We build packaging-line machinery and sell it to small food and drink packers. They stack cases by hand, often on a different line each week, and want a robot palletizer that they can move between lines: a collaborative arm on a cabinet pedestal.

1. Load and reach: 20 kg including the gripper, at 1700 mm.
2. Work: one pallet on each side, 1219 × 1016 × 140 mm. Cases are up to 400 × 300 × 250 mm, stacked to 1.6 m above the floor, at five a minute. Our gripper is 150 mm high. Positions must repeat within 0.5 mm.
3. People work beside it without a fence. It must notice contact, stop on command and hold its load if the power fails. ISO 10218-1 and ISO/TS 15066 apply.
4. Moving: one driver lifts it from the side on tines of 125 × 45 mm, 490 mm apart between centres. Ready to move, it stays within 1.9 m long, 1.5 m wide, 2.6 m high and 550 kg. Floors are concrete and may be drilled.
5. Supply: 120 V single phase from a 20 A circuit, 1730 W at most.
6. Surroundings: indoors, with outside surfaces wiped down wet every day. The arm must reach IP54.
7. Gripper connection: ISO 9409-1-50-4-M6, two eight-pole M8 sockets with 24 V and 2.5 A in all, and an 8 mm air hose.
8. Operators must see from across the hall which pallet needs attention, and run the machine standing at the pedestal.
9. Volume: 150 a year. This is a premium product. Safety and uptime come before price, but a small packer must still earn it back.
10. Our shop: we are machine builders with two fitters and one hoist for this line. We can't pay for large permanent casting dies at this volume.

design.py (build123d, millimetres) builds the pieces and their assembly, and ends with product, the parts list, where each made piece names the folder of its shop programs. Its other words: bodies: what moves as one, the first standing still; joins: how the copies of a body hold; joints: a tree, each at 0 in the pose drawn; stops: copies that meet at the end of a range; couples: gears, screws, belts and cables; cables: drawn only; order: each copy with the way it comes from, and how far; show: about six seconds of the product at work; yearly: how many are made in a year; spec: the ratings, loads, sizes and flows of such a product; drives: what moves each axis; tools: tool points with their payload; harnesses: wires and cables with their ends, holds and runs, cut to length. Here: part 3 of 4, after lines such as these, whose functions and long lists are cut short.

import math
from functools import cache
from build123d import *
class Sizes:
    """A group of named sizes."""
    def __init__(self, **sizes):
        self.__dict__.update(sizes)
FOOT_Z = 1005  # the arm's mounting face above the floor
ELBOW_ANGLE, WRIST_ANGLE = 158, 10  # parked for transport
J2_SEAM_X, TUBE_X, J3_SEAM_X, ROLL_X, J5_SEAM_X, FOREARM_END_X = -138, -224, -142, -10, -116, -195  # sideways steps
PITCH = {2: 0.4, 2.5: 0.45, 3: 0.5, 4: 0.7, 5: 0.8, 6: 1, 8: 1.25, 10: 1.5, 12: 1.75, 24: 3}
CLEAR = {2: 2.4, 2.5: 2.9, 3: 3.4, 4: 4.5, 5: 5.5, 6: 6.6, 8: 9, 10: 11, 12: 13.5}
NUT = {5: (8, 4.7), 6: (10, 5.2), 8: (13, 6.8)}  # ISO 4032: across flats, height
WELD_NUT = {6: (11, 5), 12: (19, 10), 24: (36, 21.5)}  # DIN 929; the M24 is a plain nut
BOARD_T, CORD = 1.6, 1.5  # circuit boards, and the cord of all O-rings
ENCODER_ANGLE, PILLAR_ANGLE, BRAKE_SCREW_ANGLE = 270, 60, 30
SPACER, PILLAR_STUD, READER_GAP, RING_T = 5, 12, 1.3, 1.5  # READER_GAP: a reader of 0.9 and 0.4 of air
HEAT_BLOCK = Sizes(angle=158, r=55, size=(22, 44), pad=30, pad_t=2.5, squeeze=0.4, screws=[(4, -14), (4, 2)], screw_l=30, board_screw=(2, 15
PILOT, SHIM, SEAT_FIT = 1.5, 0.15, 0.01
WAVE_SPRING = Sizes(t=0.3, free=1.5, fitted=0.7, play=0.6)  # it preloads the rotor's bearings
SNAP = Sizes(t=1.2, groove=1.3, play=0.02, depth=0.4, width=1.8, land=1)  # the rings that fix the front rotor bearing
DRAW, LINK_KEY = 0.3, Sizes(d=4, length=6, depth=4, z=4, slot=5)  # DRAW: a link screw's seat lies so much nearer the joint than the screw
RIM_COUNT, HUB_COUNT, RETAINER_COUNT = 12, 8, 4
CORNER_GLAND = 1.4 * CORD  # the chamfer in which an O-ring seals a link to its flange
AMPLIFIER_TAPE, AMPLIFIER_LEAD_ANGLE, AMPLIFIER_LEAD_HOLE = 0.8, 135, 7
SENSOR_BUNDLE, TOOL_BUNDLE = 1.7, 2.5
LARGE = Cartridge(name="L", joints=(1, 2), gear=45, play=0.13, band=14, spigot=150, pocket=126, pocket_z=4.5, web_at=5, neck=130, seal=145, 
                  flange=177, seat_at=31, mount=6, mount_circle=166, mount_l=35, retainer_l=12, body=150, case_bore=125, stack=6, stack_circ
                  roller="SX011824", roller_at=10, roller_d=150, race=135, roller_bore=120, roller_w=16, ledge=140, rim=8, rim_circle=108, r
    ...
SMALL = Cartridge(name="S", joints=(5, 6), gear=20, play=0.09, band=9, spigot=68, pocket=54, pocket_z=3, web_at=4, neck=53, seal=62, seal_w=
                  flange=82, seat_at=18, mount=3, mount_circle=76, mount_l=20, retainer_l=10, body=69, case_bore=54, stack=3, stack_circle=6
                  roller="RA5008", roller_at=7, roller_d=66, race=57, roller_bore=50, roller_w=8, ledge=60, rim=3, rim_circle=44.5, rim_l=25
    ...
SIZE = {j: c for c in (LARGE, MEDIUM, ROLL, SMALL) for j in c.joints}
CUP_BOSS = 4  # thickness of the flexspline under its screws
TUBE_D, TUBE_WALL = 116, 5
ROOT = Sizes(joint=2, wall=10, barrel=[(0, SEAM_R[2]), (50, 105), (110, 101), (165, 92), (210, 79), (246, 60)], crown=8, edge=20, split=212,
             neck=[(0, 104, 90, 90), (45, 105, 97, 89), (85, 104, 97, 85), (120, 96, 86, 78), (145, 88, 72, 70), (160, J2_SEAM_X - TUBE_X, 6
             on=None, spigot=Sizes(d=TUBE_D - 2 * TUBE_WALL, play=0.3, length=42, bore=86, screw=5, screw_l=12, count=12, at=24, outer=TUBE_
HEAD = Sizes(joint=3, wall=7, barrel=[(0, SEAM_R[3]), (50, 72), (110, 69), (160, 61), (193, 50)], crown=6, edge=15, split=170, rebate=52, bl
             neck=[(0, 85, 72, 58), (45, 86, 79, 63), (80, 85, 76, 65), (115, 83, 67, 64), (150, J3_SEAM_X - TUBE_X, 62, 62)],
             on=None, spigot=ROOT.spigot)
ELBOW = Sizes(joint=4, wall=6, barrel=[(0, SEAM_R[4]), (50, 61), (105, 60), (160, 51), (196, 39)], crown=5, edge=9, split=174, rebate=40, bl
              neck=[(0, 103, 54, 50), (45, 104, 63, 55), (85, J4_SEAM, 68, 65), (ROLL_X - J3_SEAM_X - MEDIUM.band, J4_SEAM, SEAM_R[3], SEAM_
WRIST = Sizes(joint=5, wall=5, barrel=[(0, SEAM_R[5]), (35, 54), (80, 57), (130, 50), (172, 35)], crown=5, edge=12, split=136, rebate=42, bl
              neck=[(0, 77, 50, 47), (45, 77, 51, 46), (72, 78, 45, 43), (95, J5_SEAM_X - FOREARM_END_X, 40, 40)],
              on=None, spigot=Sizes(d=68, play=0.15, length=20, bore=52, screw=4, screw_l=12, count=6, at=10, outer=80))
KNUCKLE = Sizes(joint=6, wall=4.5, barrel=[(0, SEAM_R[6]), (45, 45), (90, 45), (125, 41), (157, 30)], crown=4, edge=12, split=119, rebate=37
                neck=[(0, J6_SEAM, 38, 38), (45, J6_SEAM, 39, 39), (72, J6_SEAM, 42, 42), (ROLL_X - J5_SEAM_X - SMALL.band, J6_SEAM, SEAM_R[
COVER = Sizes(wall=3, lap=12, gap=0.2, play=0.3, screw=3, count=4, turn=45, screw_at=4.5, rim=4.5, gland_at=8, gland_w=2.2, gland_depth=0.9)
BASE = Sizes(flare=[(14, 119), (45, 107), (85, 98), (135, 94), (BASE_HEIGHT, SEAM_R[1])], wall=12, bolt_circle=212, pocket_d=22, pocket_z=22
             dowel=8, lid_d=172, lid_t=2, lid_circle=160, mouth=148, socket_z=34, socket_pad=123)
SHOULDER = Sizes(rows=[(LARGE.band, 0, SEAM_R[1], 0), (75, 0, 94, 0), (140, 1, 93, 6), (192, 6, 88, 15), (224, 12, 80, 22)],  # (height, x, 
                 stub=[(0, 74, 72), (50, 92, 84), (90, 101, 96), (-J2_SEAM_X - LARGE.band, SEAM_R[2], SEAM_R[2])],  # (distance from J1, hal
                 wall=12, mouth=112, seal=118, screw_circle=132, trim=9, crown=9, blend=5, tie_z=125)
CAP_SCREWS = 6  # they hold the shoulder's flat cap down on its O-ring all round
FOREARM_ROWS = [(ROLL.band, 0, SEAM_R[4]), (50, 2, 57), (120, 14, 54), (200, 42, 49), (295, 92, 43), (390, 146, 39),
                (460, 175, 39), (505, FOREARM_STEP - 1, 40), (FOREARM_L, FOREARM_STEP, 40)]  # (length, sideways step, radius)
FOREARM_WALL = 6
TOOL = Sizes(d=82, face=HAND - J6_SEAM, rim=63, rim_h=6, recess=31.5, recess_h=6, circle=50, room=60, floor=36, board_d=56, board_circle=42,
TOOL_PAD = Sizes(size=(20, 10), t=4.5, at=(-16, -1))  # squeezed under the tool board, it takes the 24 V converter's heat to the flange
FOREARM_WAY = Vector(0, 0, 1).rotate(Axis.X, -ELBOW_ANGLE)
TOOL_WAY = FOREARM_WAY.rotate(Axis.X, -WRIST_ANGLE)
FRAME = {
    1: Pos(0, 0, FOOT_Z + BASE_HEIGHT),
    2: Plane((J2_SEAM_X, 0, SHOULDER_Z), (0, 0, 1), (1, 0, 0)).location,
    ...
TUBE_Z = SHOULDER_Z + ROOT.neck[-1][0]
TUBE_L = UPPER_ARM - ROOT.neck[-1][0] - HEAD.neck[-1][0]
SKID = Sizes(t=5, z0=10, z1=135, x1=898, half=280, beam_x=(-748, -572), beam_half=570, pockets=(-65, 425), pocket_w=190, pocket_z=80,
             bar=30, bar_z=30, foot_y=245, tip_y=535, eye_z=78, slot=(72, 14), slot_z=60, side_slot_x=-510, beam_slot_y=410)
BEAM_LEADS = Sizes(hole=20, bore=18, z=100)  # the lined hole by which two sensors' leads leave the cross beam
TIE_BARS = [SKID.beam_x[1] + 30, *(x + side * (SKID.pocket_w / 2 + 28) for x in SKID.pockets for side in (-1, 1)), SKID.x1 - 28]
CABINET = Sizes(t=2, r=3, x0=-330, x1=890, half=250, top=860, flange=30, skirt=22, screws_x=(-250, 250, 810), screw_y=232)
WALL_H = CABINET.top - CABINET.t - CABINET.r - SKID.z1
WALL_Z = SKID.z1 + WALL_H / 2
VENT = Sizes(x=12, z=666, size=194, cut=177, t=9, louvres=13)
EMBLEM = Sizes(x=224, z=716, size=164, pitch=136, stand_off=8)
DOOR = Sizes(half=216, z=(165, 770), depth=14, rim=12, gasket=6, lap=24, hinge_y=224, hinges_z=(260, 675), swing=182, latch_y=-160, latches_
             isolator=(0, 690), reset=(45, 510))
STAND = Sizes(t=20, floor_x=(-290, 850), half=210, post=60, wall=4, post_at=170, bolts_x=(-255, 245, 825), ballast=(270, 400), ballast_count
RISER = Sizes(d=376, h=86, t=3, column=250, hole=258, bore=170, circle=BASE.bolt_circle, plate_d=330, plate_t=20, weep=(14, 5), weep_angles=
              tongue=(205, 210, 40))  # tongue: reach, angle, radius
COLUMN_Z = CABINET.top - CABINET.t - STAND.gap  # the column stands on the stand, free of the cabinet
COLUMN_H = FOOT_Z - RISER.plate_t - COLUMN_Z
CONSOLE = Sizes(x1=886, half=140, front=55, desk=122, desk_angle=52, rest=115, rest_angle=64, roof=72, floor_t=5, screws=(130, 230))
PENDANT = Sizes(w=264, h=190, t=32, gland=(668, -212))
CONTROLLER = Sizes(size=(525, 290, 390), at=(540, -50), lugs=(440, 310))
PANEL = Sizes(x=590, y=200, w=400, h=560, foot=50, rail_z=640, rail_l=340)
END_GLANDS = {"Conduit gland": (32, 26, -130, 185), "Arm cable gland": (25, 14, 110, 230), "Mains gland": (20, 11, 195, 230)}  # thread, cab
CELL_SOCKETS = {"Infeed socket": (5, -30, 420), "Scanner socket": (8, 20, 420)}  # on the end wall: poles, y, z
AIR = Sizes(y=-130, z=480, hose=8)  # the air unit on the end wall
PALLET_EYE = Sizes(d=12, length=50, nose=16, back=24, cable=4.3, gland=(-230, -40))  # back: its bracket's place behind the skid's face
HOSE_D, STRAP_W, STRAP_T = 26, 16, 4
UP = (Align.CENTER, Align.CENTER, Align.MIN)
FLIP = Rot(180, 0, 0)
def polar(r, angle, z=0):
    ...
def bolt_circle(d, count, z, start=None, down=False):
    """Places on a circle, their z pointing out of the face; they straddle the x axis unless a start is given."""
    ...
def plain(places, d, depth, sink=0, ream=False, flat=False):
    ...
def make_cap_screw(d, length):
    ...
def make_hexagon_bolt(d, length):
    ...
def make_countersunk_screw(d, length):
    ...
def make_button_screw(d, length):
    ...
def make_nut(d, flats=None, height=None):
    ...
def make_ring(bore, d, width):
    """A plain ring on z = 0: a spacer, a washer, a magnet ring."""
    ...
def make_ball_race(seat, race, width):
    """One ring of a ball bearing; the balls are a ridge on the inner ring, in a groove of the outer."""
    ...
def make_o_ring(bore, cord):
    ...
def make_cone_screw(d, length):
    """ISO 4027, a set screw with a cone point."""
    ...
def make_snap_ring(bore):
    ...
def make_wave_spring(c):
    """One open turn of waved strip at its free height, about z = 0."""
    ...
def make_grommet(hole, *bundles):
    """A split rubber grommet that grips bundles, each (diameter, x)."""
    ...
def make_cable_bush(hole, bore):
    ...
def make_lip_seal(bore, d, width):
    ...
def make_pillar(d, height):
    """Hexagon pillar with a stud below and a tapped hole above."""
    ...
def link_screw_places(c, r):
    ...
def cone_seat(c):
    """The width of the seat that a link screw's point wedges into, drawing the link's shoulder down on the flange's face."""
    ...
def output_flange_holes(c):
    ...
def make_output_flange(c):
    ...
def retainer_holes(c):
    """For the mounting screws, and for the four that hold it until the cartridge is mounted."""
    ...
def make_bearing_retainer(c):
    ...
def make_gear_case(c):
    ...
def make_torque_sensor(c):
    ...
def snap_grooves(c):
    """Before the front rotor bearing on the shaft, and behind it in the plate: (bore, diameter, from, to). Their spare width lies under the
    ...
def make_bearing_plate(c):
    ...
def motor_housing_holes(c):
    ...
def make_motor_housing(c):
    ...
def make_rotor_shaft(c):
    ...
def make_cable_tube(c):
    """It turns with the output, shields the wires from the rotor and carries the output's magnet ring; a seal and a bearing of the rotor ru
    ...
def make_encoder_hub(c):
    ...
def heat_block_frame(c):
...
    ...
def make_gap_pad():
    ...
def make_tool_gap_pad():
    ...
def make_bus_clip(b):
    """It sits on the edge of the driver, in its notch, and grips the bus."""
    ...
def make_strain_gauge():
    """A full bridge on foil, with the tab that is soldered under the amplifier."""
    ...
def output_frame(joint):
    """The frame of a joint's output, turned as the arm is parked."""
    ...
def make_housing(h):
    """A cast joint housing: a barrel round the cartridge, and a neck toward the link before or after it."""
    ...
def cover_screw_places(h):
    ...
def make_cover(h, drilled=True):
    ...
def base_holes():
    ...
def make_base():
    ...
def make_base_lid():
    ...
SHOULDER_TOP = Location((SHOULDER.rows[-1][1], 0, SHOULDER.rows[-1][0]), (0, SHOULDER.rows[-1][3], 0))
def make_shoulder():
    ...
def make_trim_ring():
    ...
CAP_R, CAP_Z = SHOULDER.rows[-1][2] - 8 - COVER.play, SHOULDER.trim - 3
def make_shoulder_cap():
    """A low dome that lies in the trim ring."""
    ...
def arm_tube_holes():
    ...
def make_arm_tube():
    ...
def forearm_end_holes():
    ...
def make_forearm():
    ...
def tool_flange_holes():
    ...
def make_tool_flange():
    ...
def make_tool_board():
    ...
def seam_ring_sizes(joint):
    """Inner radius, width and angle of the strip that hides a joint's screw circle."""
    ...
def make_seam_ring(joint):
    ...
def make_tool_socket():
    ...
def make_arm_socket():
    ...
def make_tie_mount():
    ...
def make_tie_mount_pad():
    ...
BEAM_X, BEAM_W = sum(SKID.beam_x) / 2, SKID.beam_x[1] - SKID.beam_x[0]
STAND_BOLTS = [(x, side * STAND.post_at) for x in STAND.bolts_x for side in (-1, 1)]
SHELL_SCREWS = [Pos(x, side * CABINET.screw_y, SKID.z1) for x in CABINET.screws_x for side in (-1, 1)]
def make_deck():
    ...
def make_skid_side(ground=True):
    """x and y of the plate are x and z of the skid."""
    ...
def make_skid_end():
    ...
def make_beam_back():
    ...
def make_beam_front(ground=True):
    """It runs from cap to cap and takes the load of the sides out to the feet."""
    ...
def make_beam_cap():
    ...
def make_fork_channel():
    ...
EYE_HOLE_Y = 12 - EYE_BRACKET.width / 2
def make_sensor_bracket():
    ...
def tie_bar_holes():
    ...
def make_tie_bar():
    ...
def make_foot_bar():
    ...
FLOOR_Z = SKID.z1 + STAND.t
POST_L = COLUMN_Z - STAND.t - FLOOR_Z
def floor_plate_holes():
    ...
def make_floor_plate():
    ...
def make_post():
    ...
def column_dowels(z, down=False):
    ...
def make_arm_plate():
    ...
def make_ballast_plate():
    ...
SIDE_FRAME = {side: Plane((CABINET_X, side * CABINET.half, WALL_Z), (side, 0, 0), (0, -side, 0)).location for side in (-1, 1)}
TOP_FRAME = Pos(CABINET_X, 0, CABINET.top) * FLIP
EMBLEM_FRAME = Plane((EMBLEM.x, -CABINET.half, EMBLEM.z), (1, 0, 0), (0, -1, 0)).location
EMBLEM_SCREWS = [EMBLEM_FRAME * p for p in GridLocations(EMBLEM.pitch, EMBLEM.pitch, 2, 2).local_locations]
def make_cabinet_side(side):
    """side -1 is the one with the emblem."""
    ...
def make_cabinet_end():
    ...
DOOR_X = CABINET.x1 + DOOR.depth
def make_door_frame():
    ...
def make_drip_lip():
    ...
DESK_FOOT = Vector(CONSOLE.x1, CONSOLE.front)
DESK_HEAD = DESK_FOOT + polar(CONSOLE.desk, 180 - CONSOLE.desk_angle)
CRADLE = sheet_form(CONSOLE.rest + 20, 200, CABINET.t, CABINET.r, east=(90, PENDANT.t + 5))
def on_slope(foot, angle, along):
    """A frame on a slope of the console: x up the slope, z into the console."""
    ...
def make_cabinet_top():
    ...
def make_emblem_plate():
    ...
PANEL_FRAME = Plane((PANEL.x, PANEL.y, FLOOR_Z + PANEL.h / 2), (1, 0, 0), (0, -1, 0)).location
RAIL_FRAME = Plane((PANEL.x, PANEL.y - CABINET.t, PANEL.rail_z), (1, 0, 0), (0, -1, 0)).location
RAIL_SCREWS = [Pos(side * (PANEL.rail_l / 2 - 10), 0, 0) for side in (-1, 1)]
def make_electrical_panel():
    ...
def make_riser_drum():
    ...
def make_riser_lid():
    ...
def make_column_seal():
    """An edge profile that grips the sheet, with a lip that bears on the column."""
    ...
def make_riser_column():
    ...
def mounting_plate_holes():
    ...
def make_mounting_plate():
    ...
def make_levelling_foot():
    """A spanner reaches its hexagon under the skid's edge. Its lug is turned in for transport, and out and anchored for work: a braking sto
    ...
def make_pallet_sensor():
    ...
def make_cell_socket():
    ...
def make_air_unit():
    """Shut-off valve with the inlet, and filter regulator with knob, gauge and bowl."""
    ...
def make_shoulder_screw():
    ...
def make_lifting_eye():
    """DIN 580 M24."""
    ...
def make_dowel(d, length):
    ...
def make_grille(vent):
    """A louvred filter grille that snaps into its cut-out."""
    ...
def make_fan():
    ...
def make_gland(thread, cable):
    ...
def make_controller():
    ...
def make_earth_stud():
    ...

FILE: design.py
def make_din_rail():
    """Top-hat rail 35 x 7.5 to EN 60715."""
    with BuildPart() as rail:
        with BuildSketch(Plane.YZ):
            with BuildLine():
                Polyline((0, 0), (13.5, 0), (13.5, 6.5), (17.5, 6.5), (17.5, 7.5), (12.5, 7.5), (12.5, 1), (0, 1))
                mirror(about=Plane.YZ)
            make_face()
        extrude(amount=PANEL.rail_l / 2, both=True)
        with Locations(*RAIL_SCREWS):
            Hole(CLEAR[5] / 2, 2)
    return rail.part


def make_rail_device(width, height, depth):
    """A case that clips over the rail's edges."""
    with BuildPart() as device:
        with Locations((0, 0, 4)):
            Box(width, height, depth - 4, align=UP)
            Box(width, 33.8, 3.5, align=UP, mode=Mode.SUBTRACT)
        with Locations((0, 0, 6.4)):
            Box(width, 35.1, 1.1, align=UP, mode=Mode.SUBTRACT)
    return device.part


def make_hose_strap(r, slope, angle):
    """A rubber-lined strap round a link, with the eye that the conduit slides through."""
    with BuildPart() as strap:
        with BuildSketch():
            Circle(r + STRAP_T)
            with Locations(polar(r + HOSE_D, angle)):
                Circle(HOSE_D / 2 + 6)
                Rectangle(HOSE_D, 20, angle, (Align.MAX, Align.CENTER))
                Circle(HOSE_D / 2 + 1, mode=Mode.SUBTRACT)
            Circle(r - 0.2, mode=Mode.SUBTRACT)
        extrude(amount=STRAP_W / 2, dir=(slope, 0, 1), both=True)
    return strap.part


# ================================================================ bill of materials, places and order of assembly
PIECES, SHAPES, PLACES, JOINS, JOINTS, COUPLES, DRIVES, HARNESSES = {}, {}, {}, [], [], [], [], []
BODIES = {"pedestal": []}
LINKS = ["pedestal", "shoulder", "upper arm", "elbow", "forearm", "wrist", "hand"]
NAVY, NAVY_PLASTIC, PALE, WHITE = "#1f2b44 paint", "#1f2b44 plastic", "#d9dcdf paint", "#eef0f2 paint"
# The castings are heat-treated to T6 before they are machined; the arm's cap screws are class 12.9, and all its screws go in with thread locker
CAST, WROUGHT, STAINLESS = "aluminium A356", "aluminium 6061-T6", "stainless steel 304"


def made(name, material, finish, make, *sizes, **more):
    PIECES[name] = {"folder": name.lower().replace(" ", "_"), "material": material, "finish": finish, **more}
    SHAPES[name] = (make, sizes)
    return name


def bought(name, what, make, *sizes, **more):
    PIECES[name] = {"bought": what, **more}
    SHAPES[name] = (make, sizes)
    return name


def screw(name, standard, d, length, **more):
    make = {"ISO4762": make_cap_screw, "ISO10642": make_countersunk_screw, "ISO7380": make_button_screw, "ISO4017": make_hexagon_bolt}[standard]
    return bought(name, f"{standard} M{d}x{length}", make, d, length, **more)


def put(name, places, body="pedestal"):
    """Places copies of a piece on a body, and gives their names."""
    names = []
    for place in places if isinstance(places, list) else [places]:
        PLACES.setdefault(name, []).append(place)
        names.append(f"{name}-{len(PLACES[name])}")
    BODIES.setdefault(body, []).extend(names)
    return names


def copies(name):
    make, sizes = SHAPES[name]
    shape = make(*sizes)
    return [place * shape for place in PLACES[name]]


def point(frame, *at):
    return [round(v, 3) for v in (frame * Pos(*at)).position]


def way(frame, *along):
    return [round(v, 6) for v in (frame * Pos(*along)).position - frame.position]


def step(names, direction=None, travel=40):
    return {"put": names, "from": list(direction), "travel": travel} if direction else {"put": names}


def group(name, steps, direction, travel):
    return [{"group": name, "steps": steps}, step(["@" + name], direction, travel)]


def driven_in(name, places, body="pedestal", washer=None):
    """The steps that drive screws along their own axes."""
    steps = {}
    for copy, place in zip(put(name, places, body), places):
        steps.setdefault(tuple(way(place, 0, 0, 1)), []).append(copy)
    under = [step(put(washer, [p * FLIP for p in places], body), way(places[0], 0, 0, 1), 10)] if washer else []
    return under + [step(names, direction, SHAPES[name][1][1] + 5) for direction, names in steps.items()]


def join(one, others, how):
    JOINS.extend([a, b, how] for a in one for b in others)


def threads(*sets, d=None):
    """The female threads of sets of holes."""
    return [{"male": False, "d": d or h.tap, "pitch": h.pitch or PITCH[d or h.tap], "from": point(p, 0, 0, 0), "to": point(p, 0, 0, -(h.thread or h.depth))}
            for h in sets for p in h.places]


def cable_bush(hole, bore, place, on, body):
    """The step that lines the edge of a hole that wires pass."""
    bush = put(bought(f"Cable bush {hole}", f"nylon cable bush for a {hole} mm hole", make_cable_bush, hole, bore, material="PA6", finish="black plastic"), place, body)
    join(bush, on, "glue")
    return step(bush, way(place, 0, 0, 1), 15)


def grommet(name, hole, place, on, body, bundles):
    """The step that fits a grommet; bundles gives each of its holds a diameter and an x."""
    what = f"split rubber grommet for a {hole} mm hole, gripping " + " and ".join(f"{d} mm" for d, _ in bundles.values())
    copy = put(bought(name, what, make_grommet, hole, *bundles.values(), material="rubber NBR", finish="black rubber"), place, body)
    join(copy, on, "glue")
    TIES.update({hold: {"by": copy[0], "at": point(place, x, 0, 0), "along": way(place, 0, 0, 1)} for hold, (_, x) in bundles.items()})
    return step(copy, way(place, 0, 0, 1), 15)


def o_ring(name, bore):
    return bought(name, f"ORING {bore:g}x{CORD}", make_o_ring, bore, CORD)

def cartridge(j, link, housing_frame):
    """Builds joint j's drive aside, slides it into its housing and screws it down."""
    stage, c, frame, b = SIZE[j], SIZE[j].drive, housing_frame, SIZE[j].driver
    out = output_frame(j)
    carried, rotor = LINKS[j - 1] if link == LINKS[j] else LINKS[j], f"J{j} rotor"
    front, rear, size, stage_size = way(frame, 0, 0, 1), way(frame, 0, 0, -1), " " + c.name, " " + stage.name
    gearbox, e = (WROUGHT, "aluminium") if c is SMALL else ("steel C45", "blackened steel"), b.encoder
    steel = dict(material="steel", finish="steel")
    motor = f"frameless torque motor {c.stator}x{c.stack_l} 48 V {c.watts} W {c.motor_nm} Nm"
    gear = f"strain wave reducer set size {c.gear} {c.ratio}:1"
    roller = f"crossed roller bearing {stage.roller} {stage.roller_bore}x{stage.roller_d}x{stage.roller_w}"
    brake = f"spring-applied holding brake {c.brake_nm} Nm 48 V 6 W"

    def ball_bearing(name, what, bore, d, width, end, inside, outside):
        between, place = bore + 0.32 * (d - bore), frame * Pos(0, 0, -end)
        return (put(bought(f"{name} bearing inner{size}", what, make_ball_race, bore, between, width, **steel), place, inside)
                + put(bought(f"{name} bearing outer{size}", what, make_ball_race, d, between + 0.06, width, **steel), place, outside))

    def snap_ring(name, what, bore, z, body):
        return put(bought(name + size, f"snap ring {what} x {SNAP.t}", make_snap_ring, bore, material="spring steel", finish="blackened steel", flexible=True), frame * Pos(0, 0, z), body)

    housing = put(made("Motor housing" + size, WROUGHT, "aluminium", make_motor_housing, c), frame, link)
    plate = put(made("Bearing plate" + size, *gearbox, make_bearing_plate, c), frame, link)
    case = put(made("Gear case" + stage_size, *gearbox, make_gear_case, stage), frame, link)
    shaft = put(made("Rotor shaft" + size, "alloy steel 42CrMo4", "steel", make_rotor_shaft, c), frame, rotor)
    flange = put(made("Output flange" + stage_size, "alloy steel 42CrMo4", "blackened steel", make_output_flange, stage), out, carried)
    retainer = put(made("Bearing retainer" + stage_size, "steel C45", "blackened steel", make_bearing_retainer, stage), frame, link)
    tube = put(made("Cable tube" + size, "alloy steel 42CrMo4", "steel", make_cable_tube, c), out, carried)
    hub = put(made("Encoder hub" + size.replace("M", "L"), "steel C45", "blackened steel", make_encoder_hub, SMALL if c is SMALL else LARGE),
              frame * Pos(0, 0, (SMALL if c is SMALL else LARGE).hub_end - c.hub_end), rotor)
    sensor = put(made("Torque sensor" + stage_size, "aluminium 7075-T6" if c is SMALL else "alloy steel 42CrMo4", "aluminium" if c is SMALL else "steel", make_torque_sensor, stage), out, carried)
    amplifier = put(made("Amplifier board" + size, "FR4", "green", make_amplifier_board, c), out * Pos(0, 0, AMPLIFIER_TAPE - c.sensor_at), carried)
    on_driver = frame * Pos(0, 0, -c.driver_at) * FLIP
    driver = put(made("Driver board" + size, "FR4", "green", make_driver_board, c), on_driver, link)
    encoder = put(made(f"Encoder board {e.name}", "FR4", "green", make_encoder_board, e), frame * Pos(0, 0, -c.encoder_at) * FLIP, link)
    stator = put(bought("Stator" + size, motor, make_stator, c, material="steel", finish="copper", grams=c.grams["stator"]), frame, link)
    magnets = put(bought("Magnet rotor" + size, motor, make_magnet_rotor, c, grams=c.grams["rotor"], **steel), frame, rotor)
    cam = put(bought("Wave generator" + size, gear, make_wave_generator, c, grams=c.grams["cam"], **steel), frame, rotor)
    cup = put(bought("Flexspline" + size, gear, make_flexspline, c, grams=c.grams["cup"], **steel), out, carried)
    shim = put(bought("Friction shim" + size, f"diamond-coated friction shim {c.hub_d}x{SHIM}", make_friction_shim, c, **steel), out, carried)
    spline = put(bought("Circular spline" + size, gear, make_circular_spline, c, grams=c.grams["spline"], **steel), frame, link)
    outer = put(bought("Output bearing outer" + stage_size, roller, make_roller_ring, stage, stage.roller_d, 0.05, grams=stage.grams["roller"], **steel), frame, link)
    inner = put(bought("Output bearing inner" + stage_size, roller, make_roller_ring, stage, stage.roller_bore, 0, grams=stage.grams["roller"], **steel), out, carried)
    pillar_places = bolt_circle(e.circle, 3, -c.brake_end, PILLAR_ANGLE, down=True)
    coil = put(bought("Brake" + size, brake, make_brake_body, c, material="steel", finish="blackened steel", grams=c.grams["brake"],
                      threads=threads(plain(pillar_places, e.screw, 6.5), d=e.screw)), frame, link)
    disc = put(bought("Brake disc" + size, brake, make_brake_disc, c, grams=c.grams["disc"], **steel), frame, rotor)
    square = put(bought("Brake hub" + size, brake, make_brake_hub, c, **steel), frame, rotor)
    ring, tracks = dict(material="steel", finish="black plastic"), "axial nonius encoder ring, 1.5 mm poles"
    motor_ring = put(bought(f"Motor encoder ring {e.name}", f"{tracks}, {e.motor_ring[0]}x{e.motor_ring[1]}", make_ring, *e.motor_ring, RING_T, **ring),
                     frame * Pos(0, 0, -c.motor_ring_at) * FLIP, rotor)
    output_ring = put(bought("Output encoder ring" + size, f"{tracks}, on hub, {c.tube}x{e.output_ring[1]}", make_output_encoder_ring, c, **ring), out, carried)
    rubber = dict(material="rubber NBR", finish="black rubber")
    shaft_seal = put(bought("Shaft seal" + size, f"shaft seal {c.shaft}x{c.shaft_seal}x{c.shaft_seal_w} NBR", make_lip_seal, c.shaft - 0.2, c.shaft_seal + 0.2, c.shaft_seal_w, **rubber),
                     frame * Pos(0, 0, -c.cup_end - 1) * FLIP, link)
    tube_seal = put(bought(f"Tube seal {e.name}", f"shaft seal {c.tube}x{c.seat}x{c.tube_seal_w} NBR", make_lip_seal, c.tube - 0.2, c.seat + 0.2, c.tube_seal_w, **rubber),
                    frame * Pos(0, 0, -c.tube_seal_at) * FLIP, rotor)
    output_seal = put(bought("Output seal" + stage_size, f"shaft seal {stage.neck}x{stage.seal}x{c.seal_w} NBR", make_lip_seal, stage.neck - 0.2, stage.seal + 0.2, c.seal_w, **rubber),
                      frame * Pos(0, 0, -1 - c.seal_w), link)
    tube_ring = put(o_ring(f"Tube O-ring {e.name}", c.tube), out * Pos(0, 0, PILOT + CORNER_GLAND / 2 - c.cup_at), carried)
    potting = put(bought("Sensor potting" + size, "oil-resistant RTV silicone, 20 Shore A", make_sensor_potting, c, material="silicone", finish="grey rubber"), out, carried)
    grooves = snap_grooves(c)
    shaft_ring = snap_ring("Shaft ring", f"for shaft {c.shaft}", grooves.shaft[0], -c.front_at, rotor)
    bore_ring = snap_ring("Bore ring", f"for bore {c.ball_d}", grooves.plate[1] - 2 * SNAP.width, -c.front_at - c.ball_w - SNAP.t, link)
    washer = f"bearing preload wave washer {c.land}x{c.ball_d}x{WAVE_SPRING.t}, {c.waves} waves, free height {WAVE_SPRING.free}"
    spring = put(bought("Wave spring" + size, washer, make_wave_spring, c, material="spring steel", finish="steel", flexible=True),
                 frame * Pos(0, 0, -c.rear_at - c.ball_w - WAVE_SPRING.fitted / 2), link)
    tape = put(bought("Amplifier tape" + size, f"double-sided foam tape ring {c.hub_d}", make_ring, c.hub_bore, c.hub_d - 2, AMPLIFIER_TAPE, material="foam", finish="grey plastic"),
               out * Pos(0, 0, -c.sensor_at), carried)
    gauges = put(bought("Strain gauge", "full-bridge foil strain gauge 1 kOhm", make_strain_gauge, material="polyimide", finish="#c8801e plastic"),
                 [out * Rot(0, 0, a) * Pos(*c.gauge_at, -c.sensor_at) for a in (0, 270)], carried)
    front_bearing, rear_bearing = (ball_bearing("Rotor", c.ball, c.shaft, c.ball_d, c.ball_w, at + c.ball_w, rotor, link) for at in (c.front_at, c.rear_at))
    tube_bearing = ball_bearing("Tube", c.tube_ball, c.tube, c.tube_ball_d, c.tube_ball_w, c.hub_end, carried, rotor)
    spacer = bought(f"Spacer M{e.screw}", f"brass spacer {e.screw + 0.2}x5x{SPACER}", make_ring, e.screw + 0.2, 5, SPACER, material="brass", finish="brass")
    pillar = bought(f"Pillar M{e.screw}", f"brass hexagon spacer male-female M{e.screw}x{e.pillar}, stud {PILLAR_STUD}", make_pillar, e.screw, e.pillar, material="brass", finish="brass",
                    threads=thread_of(e.screw, PITCH[e.screw], 0, -PILLAR_STUD) + thread_of(e.screw, PITCH[e.screw], e.pillar, 1.5, False))
    rim_holes, lead_hole, _, key_hole = output_flange_holes(stage)
    key_place = out * key_hole.places[0]
    key = put(bought("Link pin", f"ISO2338 {LINK_KEY.d}x{LINK_KEY.length}", make_dowel, LINK_KEY.d, LINK_KEY.length), key_place * Pos(0, 0, -LINK_KEY.depth), carried)
    for one, other in ((stator, housing), (magnets + cam + square + hub, shaft), (motor_ring + tube_bearing[1:], hub), (output_ring, tube), (tube, flange),
                       (front_bearing[1:], plate), (gauges + potting, sensor), (tape, sensor + amplifier)):
        join(one, other, "glue")
    join(gauges, amplifier, "solder")  # by a short ribbon, before the board is stuck down
    for one, other in ((shaft_seal, plate), (tube_seal, cam), (output_seal, retainer), ([front_bearing[0], rear_bearing[0]], shaft), (key, flange)):
        join(one, other, "press")
    join(shaft_ring, shaft, "snap")
    join(bore_ring, plate, "snap")

    def screws(name, d, length, places, where=frame, body=link):
        return driven_in(screw(name, "ISO4762", d, length), [where * p for p in places], body)

    cooling = []
    if c is LARGE:
        block_at, holes = frame * heat_block_frame(c), heat_block_holes().heads
        block = put(made("Heat block", WROUGHT, "aluminium", make_heat_block), block_at, link)
        pad = put(bought("Gap pad", f"self-adhesive thermal gap pad 6 W/mK, {HEAT_BLOCK.pad_t} thick", make_gap_pad, material="silicone", finish="grey rubber"), block_at * Pos(0, PAD_Y, PAD_Z), link)
        join(pad, block, "glue")
        cooling = [step(block, rear, 20), *screws("Block screw", 4, HEAT_BLOCK.screw_l, [p * Pos(0, 0, -holes.depth) for p in holes.places], block_at), step(pad, rear, 20)]
    # The wires lie loose in the cable tube, and are gripped at both ends of the stretch that twists
    beside, bundle = c.tube_bore / 4 + 0.5, TOOL_BUNDLE if j == 6 else b.bundles[1]
    rear_grip = grommet("Bus grommet" + (" J6" if j == 6 else size), b.bore, frame * Rot(0, 0, b.plugs["sensor"][1]) * Pos(0, 0, -c.driver_at - BOARD_T) * FLIP, driver, link,
                        {f"J{j} bore": (bundle, -1), f"J{j} sensor": (SENSOR_BUNDLE, beside)})
    front_grip = grommet("Sensor grommet", lead_hole.d, out * lead_hole.places[0], flange, carried, {f"J{j} flange": (SENSOR_BUNDLE, 0)})
    at_mouth = out * Rot(0, 0, AMPLIFIER_LEAD_ANGLE) * Pos(0, 0, stage.pocket_z)
    mouth = (cable_bush(b.bore, c.tube_bore, at_mouth, flange, carried) if j < 6 else
             grommet("Bus grommet J6", b.bore, at_mouth, flange, carried, {"hand": (bundle, -1), "hand sensor": (SENSOR_BUNDLE, beside)}))
    mount_holes, retainer_screws = retainer_holes(stage)
    # The gear is packed with grease, and the faces of the stack and the cartridge's seat get flange sealant
    steps = [
        step(housing), step(stator, front, 60), step(spring, front, 70),
        *group(rotor, [step(shaft), step(magnets, rear, 80), step(rear_bearing, rear, 50)], front, 90),
        *group(f"J{j} plate", [step(plate), step(front_bearing, rear, 20), step(bore_ring, rear, 10)], front, 50), step(shaft_ring, front, 40),
        step(shaft_seal, front, 40), step(cam, front, 30), step(tube_seal, front, 10), step(spline, front, 30), step(case, front, 30),
        *screws("Stack screw" + size, c.stack, c.stack_screw_l, bolt_circle(c.stack_circle, c.count, -c.housing_at - c.housing_t, down=True)),
        *group(f"J{j} sensor", [step(sensor), {"put": potting, "in_place": "poured"}, step(tube_ring, rear, 10), step(shim, rear, 20), step(cup, rear, 20),
                                *screws("Hub screw" + size, c.hub, c.hub_l, bolt_circle(c.hub_circle, HUB_COUNT, -c.cup_at - CUP_BOSS, down=True), out, carried),
                                step(gauges, front, 10), step(tape, front, 10), step(amplifier, front, 10)], front, c.cup_end + 5),
        step(outer + inner, front, 40), step(retainer, front, 20), *screws("Retainer screw" + stage_size, stage.mount, stage.retainer_l, retainer_screws.places), step(output_seal, front, 20),
        cable_bush(c.lead_hole, c.lead_hole - 1, frame * motor_housing_holes(c)[0].places[0], housing, link),
        *group(f"J{j} output", [step(flange), step(key, way(key_place, 0, 0, 1), 10), step(tube, rear, 20), mouth], front, c.ring_end + 10),
        *screws("Rim screw" + stage_size, stage.rim, stage.rim_l, rim_holes.places, out, carried), front_grip,
        step(put(o_ring("Flange O-ring" + stage_size, stage.spigot - 2 * CORD), out * Pos(0, 0, stage.spigot_h - CORD / 2), carried), front, 10),
        step(coil + disc + square, rear, 40), *screws("Brake screw" + size, c.brake_screw, c.brake_screw_l, bolt_circle(c.brake_d - 10, 3, -c.brake_end, BRAKE_SCREW_ANGLE, down=True)),
        step(hub, rear, 30), step(tube_bearing, rear, 20), step(motor_ring, rear, 20), step(put(spacer, [frame * p for p in pillar_places], link), rear, 20), step(encoder, rear, 20),
        step(put(pillar, [frame * p * Pos(0, 0, SPACER + BOARD_T) for p in pillar_places], link), rear, 20), step(output_ring, rear, 20),  # bonded on a feeler gauge
        *cooling, step(driver, rear, 20), *screws(f"Driver screw {e.name}", e.screw, 6, driver_screw_places(c)), rear_grip,
    ]
    name, (low, high, speed) = f"J{j}", MOTION[j]
    if j > 1:
        clip = put(bought("Bus clip" + size, f"edge clip for a {b.bundles[0]} mm bundle", make_bus_clip, b, material="PA6", finish="black plastic"), on_driver, link)
        join(clip, driver, "clamp")
        steps.append(step(clip, way(frame, 1, 0, 0), 15))
        TIES[name] = {"by": clip[0], "at": point(on_driver, b.lead_r, 0, BOARD_T / 2), "along": rear}
    axis = rear if j in (2, 3, 5) else front
    JOINTS.append({"name": name, "type": "hinge", "on": LINKS[j - 1], "moves": LINKS[j], "at": point(frame, 0, 0, -stage.roller_at - stage.roller_w / 2), "axis": axis, "range": [low, high],
                   **({"after": {"J3": -90}} if j in (2, 4) else {})})  # the parked wrist lies beside the shoulder, so the elbow opens first
    JOINTS.append({"name": rotor, "type": "hinge", "on": link, "moves": rotor, "at": point(frame, 0, 0, -c.stack_at), "axis": axis})
    COUPLES.append({"follows": rotor, "drive": name, "ratio": c.ratio if link == LINKS[j] else -c.ratio, "between": cam + cup, "unit": True})
    DRIVES.append({"joint": name, "by": stator + magnets, "rated": c.rated, "peak": c.peak, "speed": speed, "brake": True})
    FITTED[j] = Sizes(driver=driver[0], amplifier=amplifier[0], stator=stator[0], brake=coil[0], encoder=encoder[0], last=rear_grip["put"][0])
    return [*group(f"J{j} cartridge", steps, front, c.driver_at + 30), *screws("Mount screw" + stage_size, stage.mount, stage.mount_l, mount_holes.places)]


def link_on_flange(j, link, steps=None):
    """Slips a link over joint j's output flange, draws it down on the flange's face by a ring of cone screws, and shuts these in under the seam ring."""
    c, out, body = SIZE[j], output_frame(j), body_of(link)
    tip = (c.spigot - c.play - cone_seat(c)) / 2 + DRAW + c.radial / 8
    length = max(n for n in (6, 8, 10, 12, 16, 20, 25, 30) if tip + n < seam_ring_sizes(j)[0] - 0.3)
    cone = bought(f"Link screw J{j}", f"cone point set screw ISO 4027 M{c.radial}x{length} 45H", make_cone_screw, c.radial, length, material="steel", finish="blackened steel",
                  threads=thread_of(c.radial, PITCH[c.radial], 0, 3 * c.radial / 8 - length))
    finish = {1: NAVY, 6: "black paint"}.get(j, "polished stainless steel")
    ring = put(made(f"Seam ring J{j}", STAINLESS, finish, make_seam_ring, j, flexible=True), out, body)
    join(ring, link, "glue")
    return [*(steps or [step(link, way(out, 0, 0, 1), 30)]), *driven_in(cone, [out * p for p in link_screw_places(c, tip + length)], body), {"put": ring, "in_place": "wound"}]


def body_of(names):
    return next(body for body, members in BODIES.items() if names[0] in members)


def sunk(holes, frame=Location()):
    """Where countersunk screws come to lie."""
    return [frame * p * Pos(0, 0, -0.3) for p in holes.places]


def closed(h, name, link):
    """The steps that close a housing with its O-ring and cover."""
    frame, bore = FRAME[h.joint], math.floor(2 * (h.rebate - COVER.gland_depth))
    rear = way(frame, 0, 0, -1)
    seal = o_ring(f"{name} O-ring", bore)
    return [step(put(seal, frame * Pos(0, 0, -h.split - COVER.gland_at - COVER.gland_w / 2), link), rear, 20),
            step(put(made(f"{name} cover", "PC-ABS", NAVY_PLASTIC, make_cover, h), frame, link), rear, 40),
            *driven_in(screw("Cover screw", "ISO7380", 3, 6), [frame * p for p in cover_screw_places(h)], link)]


# travel from the parked pose, and degrees a second
MOTION = {1: (-360, 360, 100), 2: (-125, 125, 80), 3: (-160 - ELBOW_ANGLE, 160 - ELBOW_ANGLE, 100),
          4: (-360, 360, 180), 5: (-360 - WRIST_ANGLE, 360 - WRIST_ANGLE, 180), 6: (-360, 360, 180)}
FITTED, TIES = {}, {}
FOOT = Pos(0, 0, FOOT_Z)
TUBE_FRAME = Pos(TUBE_X, 0, TUBE_Z)
# The ties in the tube and the forearm are closed beforehand, as loops through which a bundle is drawn in or changed
TIE_MOUNTS = [  # stuck to the inside of a link: place, link, body
    (FRAME[1] * Pos(SHOULDER.rows[1][2] - SHOULDER.wall - 0.8, 0, SHOULDER.tie_z) * Rot(0, -93, 0), "Shoulder-1", "shoulder"),
    (TUBE_FRAME * Plane((0, TUBE_D / 2 - TUBE_WALL - 0.8, TUBE_L - 110), (0, 0, 1), (0, -1, 0)).location, "Arm tube-1", "upper arm"),
    (FRAME[4] * Pos(FOREARM_ROWS[6][1], FOREARM_ROWS[6][2] - FOREARM_WALL - 0.8, FOREARM_ROWS[6][0]) * Rot(0, 16, 0) * Plane((0, 0, 0), (0, 0, 1), (0, -1, 0)).location, "Forearm-1", "forearm"),
]


def tie_mount(name, place, on, body="pedestal"):
    """Sticks a tie mount on a copy; a bundle lies on it along its x axis."""
    unit = "cable tie mount 18x8 on adhesive foam"
    mount = put(bought("Tie mount", unit, make_tie_mount, material="PA6", finish="white plastic"), place, body)
    pad = put(bought("Tie mount pad", unit, make_tie_mount_pad, material="foam", finish="grey plastic"), place, body)
    join(pad, [on], "glue")
    TIES[name] = {"tie": mount[0], "at": point(place, 0, 0, 10), "along": way(place, 1, 0, 0)}
    return mount + pad


def with_tie_mount(k, direction, path):
    """A link gets its tie mount before it goes on."""
    place, link, body = TIE_MOUNTS[k]
    return group(f"{body} shell", [step([link]), {"put": tie_mount(body, place, link, body), "path": [way(place, *move) for move in path]}], direction, 60)


def arm():
    """The arm from its base outward."""
    base = put(made("Base", CAST, PALE, make_base), FOOT)
    shoulder = put(made("Shoulder", CAST, NAVY, make_shoulder), FRAME[1], "shoulder")
    root = put(made("Arm root", CAST, NAVY, make_housing, ROOT), FRAME[2], "upper arm")
    tube = put(made("Arm tube", WROUGHT, WHITE, make_arm_tube), TUBE_FRAME, "upper arm")
    head = put(made("Arm head", CAST, NAVY, make_housing, HEAD), FRAME[3], "upper arm")
    elbow = put(made("Elbow", CAST, NAVY, make_housing, ELBOW), FRAME[4], "elbow")
    forearm = put(made("Forearm", CAST, NAVY, make_forearm), FRAME[4], "forearm")
    wrist = put(made("Wrist", CAST, NAVY, make_housing, WRIST), FRAME[5], "forearm")
    knuckle = put(made("Knuckle", CAST, NAVY, make_housing, KNUCKLE), FRAME[6], "wrist")
    tool = put(made("Tool flange", WROUGHT, "aluminium", make_tool_flange), FRAME[6], "hand")
    join(tube, root + head, "glue")
    join(forearm, wrist, "glue")
    holes, back, top = tool_flange_holes(), way(FRAME[6], 0, 0, -1), FRAME[1] * SHOULDER_TOP
    trim = put(made("Trim ring", WROUGHT, "aluminium", make_trim_ring), top, "shoulder")
    join(trim, shoulder, "glue")
    board_z = TOOL.floor - TOOL.spacer
    spacer = bought("Tool board spacer", f"nylon spacer 2.7x5x{TOOL.spacer}", make_ring, 2.7, 5, TOOL.spacer, material="PA6", finish="white plastic")
    socket = bought("Tool socket", "M8 8-pole female panel socket with leads 30 V 1.5 A", make_tool_socket, material="brass", finish="nickel", grams=6,
                    threads=[{"male": True, "d": 8, "pitch": 1, "from": [0, 0, 0], "to": [0, 0, -9]}])
    pad = put(bought("Tool gap pad", f"self-adhesive thermal gap pad 6 W/mK, {TOOL_PAD.t} thick", make_tool_gap_pad, material="silicone", finish="grey rubber"),
              FRAME[6] * Pos(0, 0, TOOL.floor) * FLIP * Pos(*TOOL_PAD.at), "hand")
    join(pad, tool, "glue")
    hand = [step(tool), step(pad, back, 50), step(put(spacer, [FRAME[6] * p for p in holes.board.places], "hand"), back, 50),
            step(put(made("Tool board", "FR4", "green", make_tool_board), FRAME[6] * Pos(0, 0, board_z) * FLIP, "hand"), back, 50),
            *driven_in(screw("Tool board screw", "ISO4762", 2.5, 10), [FRAME[6] * p * Pos(0, 0, TOOL.spacer + BOARD_T) for p in holes.board.places], "hand"),
            *[step(put(socket, FRAME[6] * p, "hand"), way(FRAME[6] * p, 0, 0, 1), 20) for p in holes.sockets.places]]
    inlet = bought("Arm socket", "M23 hybrid panel socket with crimped leads, 4 x 28 A and 5 x 3 A", make_arm_socket, material="zinc", finish="nickel", grams=60,
                   threads=[{"male": True, "d": 20, "pitch": 1.5, "from": [0, 0, 0], "to": [0, 0, -12]}])
    return [
        step(base), step(put(inlet, FOOT * base_holes().socket.places[0]), (1, 0, 0), 30),
        *cartridge(1, "pedestal", FRAME[1]),
        *link_on_flange(1, shoulder, with_tie_mount(0, (0, 0, 1), [(0, 0, 40), (-100, 0, 0)])),
        *link_on_flange(2, shoulder, group("arm root", [step(root), *cartridge(2, "upper arm", FRAME[2])], (-1, 0, 0), 30)),
        *with_tie_mount(1, (0, 0, 1), [(0, 0, 30), (140, 0, 0)]), step(head, (0, 0, 1), 60),
        *driven_in(screw("Tube screw", "ISO10642", ROOT.spigot.screw, ROOT.spigot.screw_l), sunk(arm_tube_holes(), TUBE_FRAME), "upper arm"),
        *cartridge(3, "upper arm", FRAME[3]), *link_on_flange(3, elbow),
        *cartridge(4, "elbow", FRAME[4]), *link_on_flange(4, forearm, with_tie_mount(2, FOREARM_WAY, [(0, 0, 28), (110, 0, 0)])),
        step(wrist, FOREARM_WAY, 40),
        *driven_in(screw("Wrist screw", "ISO10642", WRIST.spigot.screw, WRIST.spigot.screw_l), sunk(forearm_end_holes(), FRAME[4]), "forearm"),
        *cartridge(5, "forearm", FRAME[5]), *link_on_flange(5, knuckle),
        *cartridge(6, "wrist", FRAME[6]), *link_on_flange(6, tool, group("hand", hand, TOOL_WAY, 30)),
        step(trim, way(top, 0, 0, 1), 20), step(put(o_ring("Cap O-ring", SHOULDER.seal), top * Pos(0, 0, CAP_Z - 0.4 * CORD), "shoulder"), way(top, 0, 0, 1), 20),
        step(put(made("Shoulder cap", "PC-ABS", NAVY_PLASTIC, make_shoulder_cap), top, "shoulder"), way(top, 0, 0, 1), 20),
        *driven_in(screw("Cap screw", "ISO7380", 3, 14), [top * p for p in bolt_circle(SHOULDER.screw_circle, CAP_SCREWS, CAP_Z + 2)], "shoulder"),
        step(put(made("Base lid", STAINLESS, "stainless steel", make_base_lid), FOOT * Pos(0, 0, 2.5)), (0, 0, -1), 20),
        *driven_in(screw("Cover screw", "ISO7380", 3, 6), [FOOT * p * Pos(0, 0, BASE.lid_t) for p in base_holes().lid.places]),
        *closed(ROOT, "Arm root", "upper arm"), *closed(HEAD, "Arm head", "upper arm"), *closed(ELBOW, "Elbow", "elbow"),
        *closed(WRIST, "Wrist", "forearm"), *closed(KNUCKLE, "Knuckle", "wrist"),
    ]


BRUSHED, STEEL, GREY = "brushed stainless steel", "mild steel S235", "grey paint"
X, Y, Z = Vector(1, 0, 0), Vector(0, 1, 0), Vector(0, 0, 1)


def facing(at, out, x=None):
    """A frame at a point of a panel, its z out of the panel."""
    return Plane(at, x or (Z.cross(out) if abs(out.Z) < 1 else X), out).location


def stainless(name, make, places, *sizes, body="pedestal"):
    return put(made(name, STAINLESS, BRUSHED, make, *sizes), places, body)


def one_by_one(names, *directions):
    return [step([name], direction, 60) for name, direction in zip(names, directions * len(names))]


def thread_of(d, pitch, z0, z1, male=True):
    return [{"male": male, "d": d, "pitch": pitch, "from": [0, 0, z0], "to": [0, 0, z1]}]


def from_below(steps):
    """The same steps for pieces that go into the shell through its open bottom."""
    return [{"put": line["put"], "path": [[50 * v for v in line["from"]], [0, 0, -WALL_H - 50]]} for line in steps]


def by_the_door(steps):
    """The same steps for pieces that are handed in through the open end of the cabinet, over the controller."""
    handed_in = []
    for line in steps:
        for copy in line["put"]:
            name, number = copy.rsplit("-", 1)
            first = Vector(line["from"]) * line["travel"]
            x, y, z = PLACES[name][int(number) - 1].position + first
            across = [(0, 0, PANEL.rail_z - z), (0, -y, 0)]
            path = [first, *across[::1 if z < PANEL.rail_z else -1], (DOOR_X + 100 - x, 0, 0)]
            handed_in.append({"put": [copy], "path": [[round(v, 2) for v in move] for move in path if any(move)]})
    return handed_in


def through_panel(name, frame, d=22, body="pedestal", reached=list, t=CABINET.t):
    """A device goes through its hole, and its lock nut on from behind."""
    pitch, out = 1 if d == 22 else 1.5, Vector(way(frame, 0, 0, 1))
    PIECES[name]["threads"] = thread_of(d, pitch, 0, -10)
    nut = bought(f"Lock nut M{d}", f"lock nut M{d}x{pitch}", make_nut, d, d + 4, 4, material="brass", finish="nickel", threads=thread_of(d, pitch, 0, 4, False))
    behind = [step(put(nut, frame * Pos(0, 0, -t) * FLIP, body), -out, 32)]
    return [step(put(name, frame, body), out, 40), *reached(behind)]


def gland(name, d, cable, what=None):
    return bought(name, f"cable gland M{d}x1.5 for {what or cable} mm", make_gland, d, cable, **plastic("black"))


def weld_nut(d):
    return bought(f"Weld nut M{d}", f"weld nut M{d} A2", make_nut, d, *WELD_NUT[d], material=STAINLESS, finish=BRUSHED, threads=thread_of(d, PITCH[d], 0, WELD_NUT[d][1], False))


def bolted(name, d, places, grip, reached=list):
    """Screws with a nut behind."""
    nuts = put(bought(f"Nut M{d}", f"ISO4032 M{d}", make_nut, d), [p * Pos(0, 0, -grip) * FLIP for p in places])
    behind = [step(nuts, way(places[0], 0, 0, -1), 15)]
    return [*driven_in(name, places), *reached(behind)]


def earth_stud(place, on, body="pedestal"):
    """A weld stud, and the nut that clamps a ring terminal on it."""
    stud = put(bought("Earth stud", "flanged weld stud M5x10 A2, earth stud", make_earth_stud, material=STAINLESS, finish=BRUSHED, threads=thread_of(5, PITCH[5], 1, 10)), place, body)
    nut = bought("Earth nut", "nut M5 A2 with captive toothed lock washer", make_nut, 5, material=STAINLESS, finish=BRUSHED, threads=thread_of(5, PITCH[5], 0, NUT[5][1], False))
    join(stud, on, "weld")
    return [step(stud, way(place, 0, 0, 1), 15), step(put(nut, place * Pos(0, 0, 1.8), body), way(place, 0, 0, 1), 15)]


def skid():
    s, under = SKID, SKID.z1 - SKID.t
    deck = stainless("Deck", make_deck, Pos(0, 0, under))
    sides = stainless("Skid side", make_skid_side, [facing((0, y, 0), -Y) for y in (s.t - s.half, s.half)])
    end = stainless("Skid end", make_skid_end, facing((s.x1 - s.t, 0, s.z0), X))
    back = stainless("Beam back", make_beam_back, facing((s.beam_x[0], 0, s.z0), X))
    front = stainless("Beam front", make_beam_front, facing((s.beam_x[1] - s.t, 0, s.z0), X))
    caps = stainless("Beam cap", make_beam_cap, [facing((BEAM_X, side * (s.beam_half - s.t), s.z0), Y * side) for side in (-1, 1)])
    channels = stainless("Fork channel", make_fork_channel, [Pos(x, 0, s.pocket_z + s.t) * FLIP for x in s.pockets])
    tips = [(BEAM_X, side * s.tip_y) for side in (-1, 1)]
    foot_bars = stainless("Foot bar", make_foot_bar, [Pos(x, y, s.bar_z) for x, y in tips])
    bar_places = [Pos(x, 0, s.bar_z) for x in TIE_BARS]
    bars = stainless("Tie bar", make_tie_bar, bar_places)
    eyes = [facing((BEAM_X, side * s.beam_half, s.eye_z), Y * side) for side in (-1, 1)]
    deck_nuts = put(weld_nut(12), [Pos(x, y, under) * FLIP for x, y in STAND_BOLTS])
    eye_nuts = put(weld_nut(24), [p * Pos(0, 0, -s.t) * FLIP for p in eyes])
    join(deck, sides + end + back + front + caps + deck_nuts, "weld")
    join(sides, channels + end, "weld")
    join(back, foot_bars + caps, "weld")
    join(front, foot_bars + caps + sides, "weld")
    for k in (0, 1):
        join([caps[k]], [eye_nuts[k]], "weld")
    foot = bought("Levelling foot", "levelling foot M12x51 with locking patch, swivelling pad 40 with anchor lug, 10 kN", make_levelling_foot, material=STAINLESS, finish=BRUSHED, threads=thread_of(12, 1.75, 9, 60))
    eye = bought("Lifting eye", "lifting eye bolt DIN 580 M24 A2", make_lifting_eye, material=STAINLESS, finish="polished stainless steel", threads=thread_of(24, 3, 0, -36))
    feet = tips + [(x, side * s.foot_y) for x in (TIE_BARS[2], TIE_BARS[-1]) for side in (-1, 1)]
    return [step(deck), step(deck_nuts, -Z), step(sides, -Z), step(channels, -Z, 90), step(end, X), step(back, -X), step(front, -Z, 130), step(foot_bars, -Z),
            *(line for k, out in enumerate((-Y, Y)) for line in group(f"beam cap {k + 1}", [step([caps[k]]), step([eye_nuts[k]], -out)], out, 40)),
            step(bars, -Z, 50), *driven_in(screw("Skid screw", "ISO7380", 8, 20, finish=BRUSHED), [b * p * Pos(0, 0, s.t) for b in bar_places for p in tie_bar_holes()[0].places]),
            step(put(foot, [Pos(x, y, 0) * Rot(0, 0, math.copysign(90, -y)) for x, y in feet]), -Z, 70), *one_by_one(put(eye, eyes), -Y, Y)]


# Two sensors for each pallet look out through the skid's slots; z is the way they look
EYE_FRAMES = [facing(Vector(at) - out * PALLET_EYE.back, out) for side in (-1, 1)
              for at, out in (((SKID.side_slot_x + 10, side * SKID.half, SKID.slot_z), Y * side), ((SKID.beam_x[1], side * SKID.beam_slot_y, SKID.slot_z), X))]


def pallet_sensors():
    e, under = PALLET_EYE, SKID.z1 - SKID.t - 1
    sensor = bought("Pallet sensor", "diffuse photoelectric sensor M12x1, 24 V PNP, range 200 mm, IP67, with lead", make_pallet_sensor, material="brass", finish="nickel", grams=25,
                    threads=thread_of(e.d, 1, e.nose, -20))
    nut = bought("Sensor nut", "lock nut M12x1", make_nut, e.d, 17, 4, material="brass", finish="nickel", threads=thread_of(e.d, 1, 0, 4, False))
    steps = []
    for frame in EYE_FRAMES:
        bracket = stainless("Sensor bracket", make_sensor_bracket, frame * Pos(0, -EYE_HOLE_Y) * Rot(0, 180, 0))
        join(bracket, ["Deck-1"], "weld")
        steps += [step(bracket, -Z, 130), {"put": put(nut, frame), "path": [way(frame, 0, 0, 1), [0, 0, -80]]},
                  {"put": put(sensor, frame), "path": [way(frame, 0, 0, -20), [0, 0, -80]]},
                  {"put": put(nut, frame * Pos(0, 0, -CABINET.t) * FLIP), "path": [way(frame, 0, 0, -36), [0, 0, -80]]}]
    ties = [(f"beam {k}", BEAM_X - 30, side * 200, Y) for k, side in enumerate((-1, 1))] + [("deck", -370, e.gland[1], X)]
    steps += [cable_bush(BEAM_LEADS.hole, BEAM_LEADS.bore, facing((x, 0, BEAM_LEADS.z), out), ["Beam front-1"], "pedestal") for x, out in ((SKID.beam_x[1], X), (SKID.beam_x[1] - SKID.t, -X))]
    return [*steps, *(step(tie_mount(name, facing((x, y, under), -Z, along), "Deck-1"), -Z, 130) for name, x, y, along in ties),
            *through_panel(gland("Deck gland", 20, 2.4 * e.cable, f"4 x {e.cable}"), Pos(*e.gland, SKID.z1), 20, t=SKID.t)]


RAIL_DEVICES = {  # what it is, x on the rail, (width, height, depth), grams
    "Earth terminal": ("PE terminal block 6-way 4 mm2 for DIN rail", -130, (24, 60, 48), 50),
    "Breaker": ("miniature circuit breaker 2-pole C 16 A 240 V", 110, (36, 86, 74), 230),
    "Power supply": ("DIN rail power supply 120 V to 24 V 60 W", -40, (54, 90, 60), 250),
}

def stand():
    """The welded frame that carries the arm, with the ballast and the electrics on its floor"""
    on_deck, holes = Pos(0, 0, SKID.z1), floor_plate_holes()
    floor = put(made("Floor plate", STEEL, GREY, make_floor_plate), on_deck)
    posts = put(made("Post", STEEL, GREY, make_post), [Pos(0, 0, FLOOR_Z) * p for p in GridLocations(2 * STAND.post_at, 2 * STAND.post_at, 2, 2).local_locations])
    plate = put(made("Arm plate", STEEL, GREY, make_arm_plate), Pos(0, 0, FLOOR_Z + POST_L))
    join(posts, floor + plate, "weld")
    ballast = put(made("Ballast plate", STEEL, GREY, make_ballast_plate), [Pos(0, 0, FLOOR_Z + k * STAND.t) for k in range(STAND.ballast_count)])
    controller = bought("Controller", "robot controller 100-240 V AC 1650 W; arm supply 48 V 27 A, 60 A peak, with contactors and brake chopper; fused 48 V 2 A logic and stop outputs; "
                        "two-channel safety inputs, 16 inputs, 16 outputs", make_controller, material="steel", finish="black paint", grams=13000)
    stud = bought("Controller stud", "shoulder screw M6, shoulder 8x3.2", make_shoulder_screw, material="steel", finish="blackened steel", threads=thread_of(6, PITCH[6], 0, -10))
    rail = put(bought("DIN rail", f"top-hat rail 35x7.5x{PANEL.rail_l}", make_din_rail, material="steel", finish="zinc steel"), RAIL_FRAME)
    devices = [copy for name, (what, x, size, grams) in RAIL_DEVICES.items()
               for copy in put(bought(name, what, make_rail_device, *size, material="PA6 V0", finish="light grey plastic", grams=grams), RAIL_FRAME * Pos(x, 0, 0))]
    join(devices, rail, "snap")
    panel = [step(put(made("Electrical panel", "galvanised steel DX51D", "zinc steel", make_electrical_panel), PANEL_FRAME)), step(rail, -Y),
             *bolted(screw("Rail screw", "ISO4762", 5, 10), 5, [RAIL_FRAME * p * Pos(0, 0, 1) for p in RAIL_SCREWS], 1 + CABINET.t), step(devices, -Y),
             step(tie_mount("panel", facing((PANEL.x + 165, PANEL.y - CABINET.t - 1, PANEL.rail_z + 30), -Y, Z), "Electrical panel-1"), -Y)]
    floor_screw = screw("Floor screw", "ISO4762", 6, 12)
    return [*group("stand", [step(floor), step(posts, Z), step(plate, Z)], Z, 50),
            *driven_in(screw("Stand bolt", "ISO4762", 12, 40), [Pos(x, y, FLOOR_Z) for x, y in STAND_BOLTS]),
            *(step([copy], -Y, 450) for copy in ballast),
            *driven_in(screw("Ballast bolt", "ISO4762", 12, 100), [on_deck * p * Pos(0, 0, STAND.ballast_count * STAND.t + 2.5) for p in holes.ballast.places],
                       washer=bought("Washer M12", "ISO7089 M12", make_ring, 13, 24, 2.5)),
            *group("panel", panel, Z, 50), *driven_in(floor_screw, [on_deck * p * Pos(0, 0, CABINET.t) for p in holes.panel.places]),
            step(tie_mount("post", facing((STAND.post_at, STAND.post / 2 + 1 - STAND.post_at, 560), Y, X + Z), posts[2]), Y),
            step(put(stud, [on_deck * p for p in holes.controller.places[:2]]), Z), {"put": put(controller, Pos(*CONTROLLER.at, FLOOR_Z)), "path": [[12, 0, 0], [0, 0, 40]]},
            *driven_in(floor_screw, [on_deck * p * Pos(0, 0, 3) for p in holes.controller.places[2:]])]


DESK_FRAME = on_slope(DESK_FOOT, CONSOLE.desk_angle, CONSOLE.desk / 2)
CRADLE_FRAME = on_slope(DESK_HEAD, CONSOLE.rest_angle, CRADLE.length / 2 + 2) * Rot(0, 180, 0)
PENDANT_FRAME = CRADLE_FRAME * Pos(CRADLE.length / 2 - CABINET.t - PENDANT.h / 2, 0, CABINET.t)
HINGES = [Pos(CABINET.x1 + 8, DOOR.hinge_y, z) for z in DOOR.hinges_z]
HINGE, DOOR_JOINTS = "weld-on stainless hinge 80 mm", []
on_door = lambda y, z: facing((DOOR_X, y, z), X)
STUDS = [facing((PANEL.x - 250, CABINET.half - CABINET.t, 560), -Y), facing((DOOR_X - CABINET.t, 120, 730), -X)]
plastic = lambda colour, **more: dict(material="PA6 V0", finish=f"{colour} plastic", **more)


def cabinet():
    """The welded shell is lowered over the stand."""
    c = CABINET
    near, far = stainless("Cabinet front", make_cabinet_side, SIDE_FRAME[-1], -1), stainless("Cabinet back", make_cabinet_side, SIDE_FRAME[1], 1)
    end = stainless("Cabinet end", make_cabinet_end, facing((c.x0 + c.t, 0, WALL_Z), X))
    frame = stainless("Door frame", make_door_frame, facing((c.x1 - c.t, 0, WALL_Z), -X))
    top = stainless("Cabinet top", make_cabinet_top, TOP_FRAME)
    lip = stainless("Drip lip", make_drip_lip, facing((c.x1 - c.t, 0, DOOR.z[1] + 34), X, -Z))
    drum = put(made("Riser drum", STAINLESS, "polished stainless steel", make_riser_drum), Pos(0, 0, c.top) * Rot(0, 0, 90))
    lid = stainless("Riser lid", make_riser_lid, Pos(0, 0, c.top + RISER.h - RISER.t))
    for one, others in ((near + far, end + frame + top), (lip, frame), (drum, top + lid)):
        join(one, others, "weld")  # by hand laser, which also closes the corners of the folds
    vents = [facing((VENT.x, side * c.half, VENT.z), Y * side) for side in (-1, 1)]
    fan_unit = "filter fan 24 V 8 W, cut-out 177"
    fan = put(bought("Fan grille", fan_unit, make_grille, VENT, material="ABS", finish="white plastic"), vents[0])
    outlet = put(bought("Outlet grille", "outlet filter, cut-out 177", make_grille, VENT, material="ABS", finish="white plastic"), vents[1])
    join(fan, near, "snap")
    join(outlet, far, "snap")
    stand_off = bought("Emblem spacer", f"stainless spacer 8.4x16x{EMBLEM.stand_off}", make_ring, 8.4, 16, EMBLEM.stand_off, material=STAINLESS, finish=BRUSHED)
    on_end = lambda y, z: facing((c.x0 + c.t, y, z), -X)
    air = bought("Air unit", "lockable shut-off valve and filter regulator G1/4, 0.5 to 8 bar, on an M16 bulkhead union", make_air_unit, material="aluminium", finish="grey paint", grams=380)
    for name, (poles, *_) in CELL_SOCKETS.items():
        bought(name, f"M12 {poles}-pole panel socket with leads and cap, 30 V 2 A, IP67", make_cell_socket, material="brass", finish="nickel", grams=20)
    nuts = put(weld_nut(6), [p * Pos(0, 0, c.t) for p in SHELL_SCREWS])
    join(near, nuts[::2], "weld")
    join(far, nuts[1::2], "weld")
    on_stand, holes = Pos(0, 0, COLUMN_Z), mounting_plate_holes()
    plate_at = Pos(0, 0, FOOT_Z - RISER.plate_t)
    shell = [
        step(far), *earth_stud(STUDS[0], far), step(near, -Y), step(nuts, Z), step(end + frame, Z, WALL_H), step(top, Z), step(lip, X), step(drum, Z), step(lid, Z),
        *from_below([step(tie_mount(name, facing((x, side * (c.half - c.t - 1), z), -Y * side, along), wall[0]), -Y * side)
                     for name, wall, side, x, z, along in (("low wall", far, 1, 0, 440, X + Z), ("back wall", far, 1, 300, 780, X), ("front wall", near, -1, 330, 700, X),
                                                           ("pendant", near, -1, 440, 660, X + Z))]),
        step(put(stand_off, EMBLEM_SCREWS), -Y), step(put(made("Emblem plate", STAINLESS, "#55585c paint", make_emblem_plate), EMBLEM_FRAME * Pos(0, 0, EMBLEM.stand_off)), -Y),
        *bolted("Skid screw", 8, [p * Pos(0, 0, EMBLEM.stand_off + c.t) for p in EMBLEM_SCREWS], EMBLEM.stand_off + 2 * c.t, reached=from_below),
        *(line for name, (d, cable, y, z) in END_GLANDS.items() for line in through_panel(gland(name, d, cable), on_end(y, z), d, reached=from_below)),
        *(line for name, (_, y, z) in CELL_SOCKETS.items() for line in through_panel(name, on_end(y, z), 16, reached=from_below)),
        *through_panel(air, on_end(AIR.y, AIR.z), 16, reached=from_below),
        *through_panel(gland("Pendant gland", 12, 6), Pos(*PENDANT.gland, c.top), 12, reached=from_below),
    ]
    join(near + far + end + frame, ["Deck-1"], "glue")  # a bed of sealant all round under the feet of the walls
    seal = bought("Column seal", "EPDM edge profile with sealing lip for 2 to 3 mm sheet", make_column_seal, material="rubber EPDM", finish="black rubber")
    seals = put(seal, [Pos(0, 0, c.top - c.t / 2), Pos(0, 0, c.top + RISER.h - RISER.t / 2)])
    for ring, sheet in zip(seals, top + lid):
        join([ring], [sheet], "glue")
    dowel = bought("Dowel", f"ISO2338 {BASE.dowel}x20", make_dowel, BASE.dowel, 20)
    dowels = lambda frame, holes, travel=40: step(put(dowel, [frame * p * Pos(0, 0, -10) for p in holes.places]), Z, travel)
    # The skid stands on trestles until the shell is bolted on from below
    return [
        *group("shell", shell, Z, WALL_H + 20),
        *driven_in(screw("Shell bolt", "ISO4017", 6, 16), [p * Pos(0, 0, -SKID.t) * FLIP for p in SHELL_SCREWS]),
        {"put": seals, "in_place": "wound"}, dowels(on_stand, column_dowels(0), 110),
        step(put(made("Riser column", WROUGHT, "aluminium", make_riser_column), on_stand), Z, 110), dowels(on_stand, column_dowels(COLUMN_H)),
        step(fan + put(bought("Fan", fan_unit, make_fan, **plastic("black", grams=450)), vents[0]), -Y, 70), step(outlet, Y),
        step(put(made("Mounting plate", WROUGHT, "aluminium", make_mounting_plate), plate_at), Z),
        *driven_in(screw("Column bolt", "ISO4762", 12, 160), [plate_at * p * Pos(0, 0, -holes.heads.depth) for p in holes.heads.places]),
        dowels(plate_at, holes.dowels),
    ]
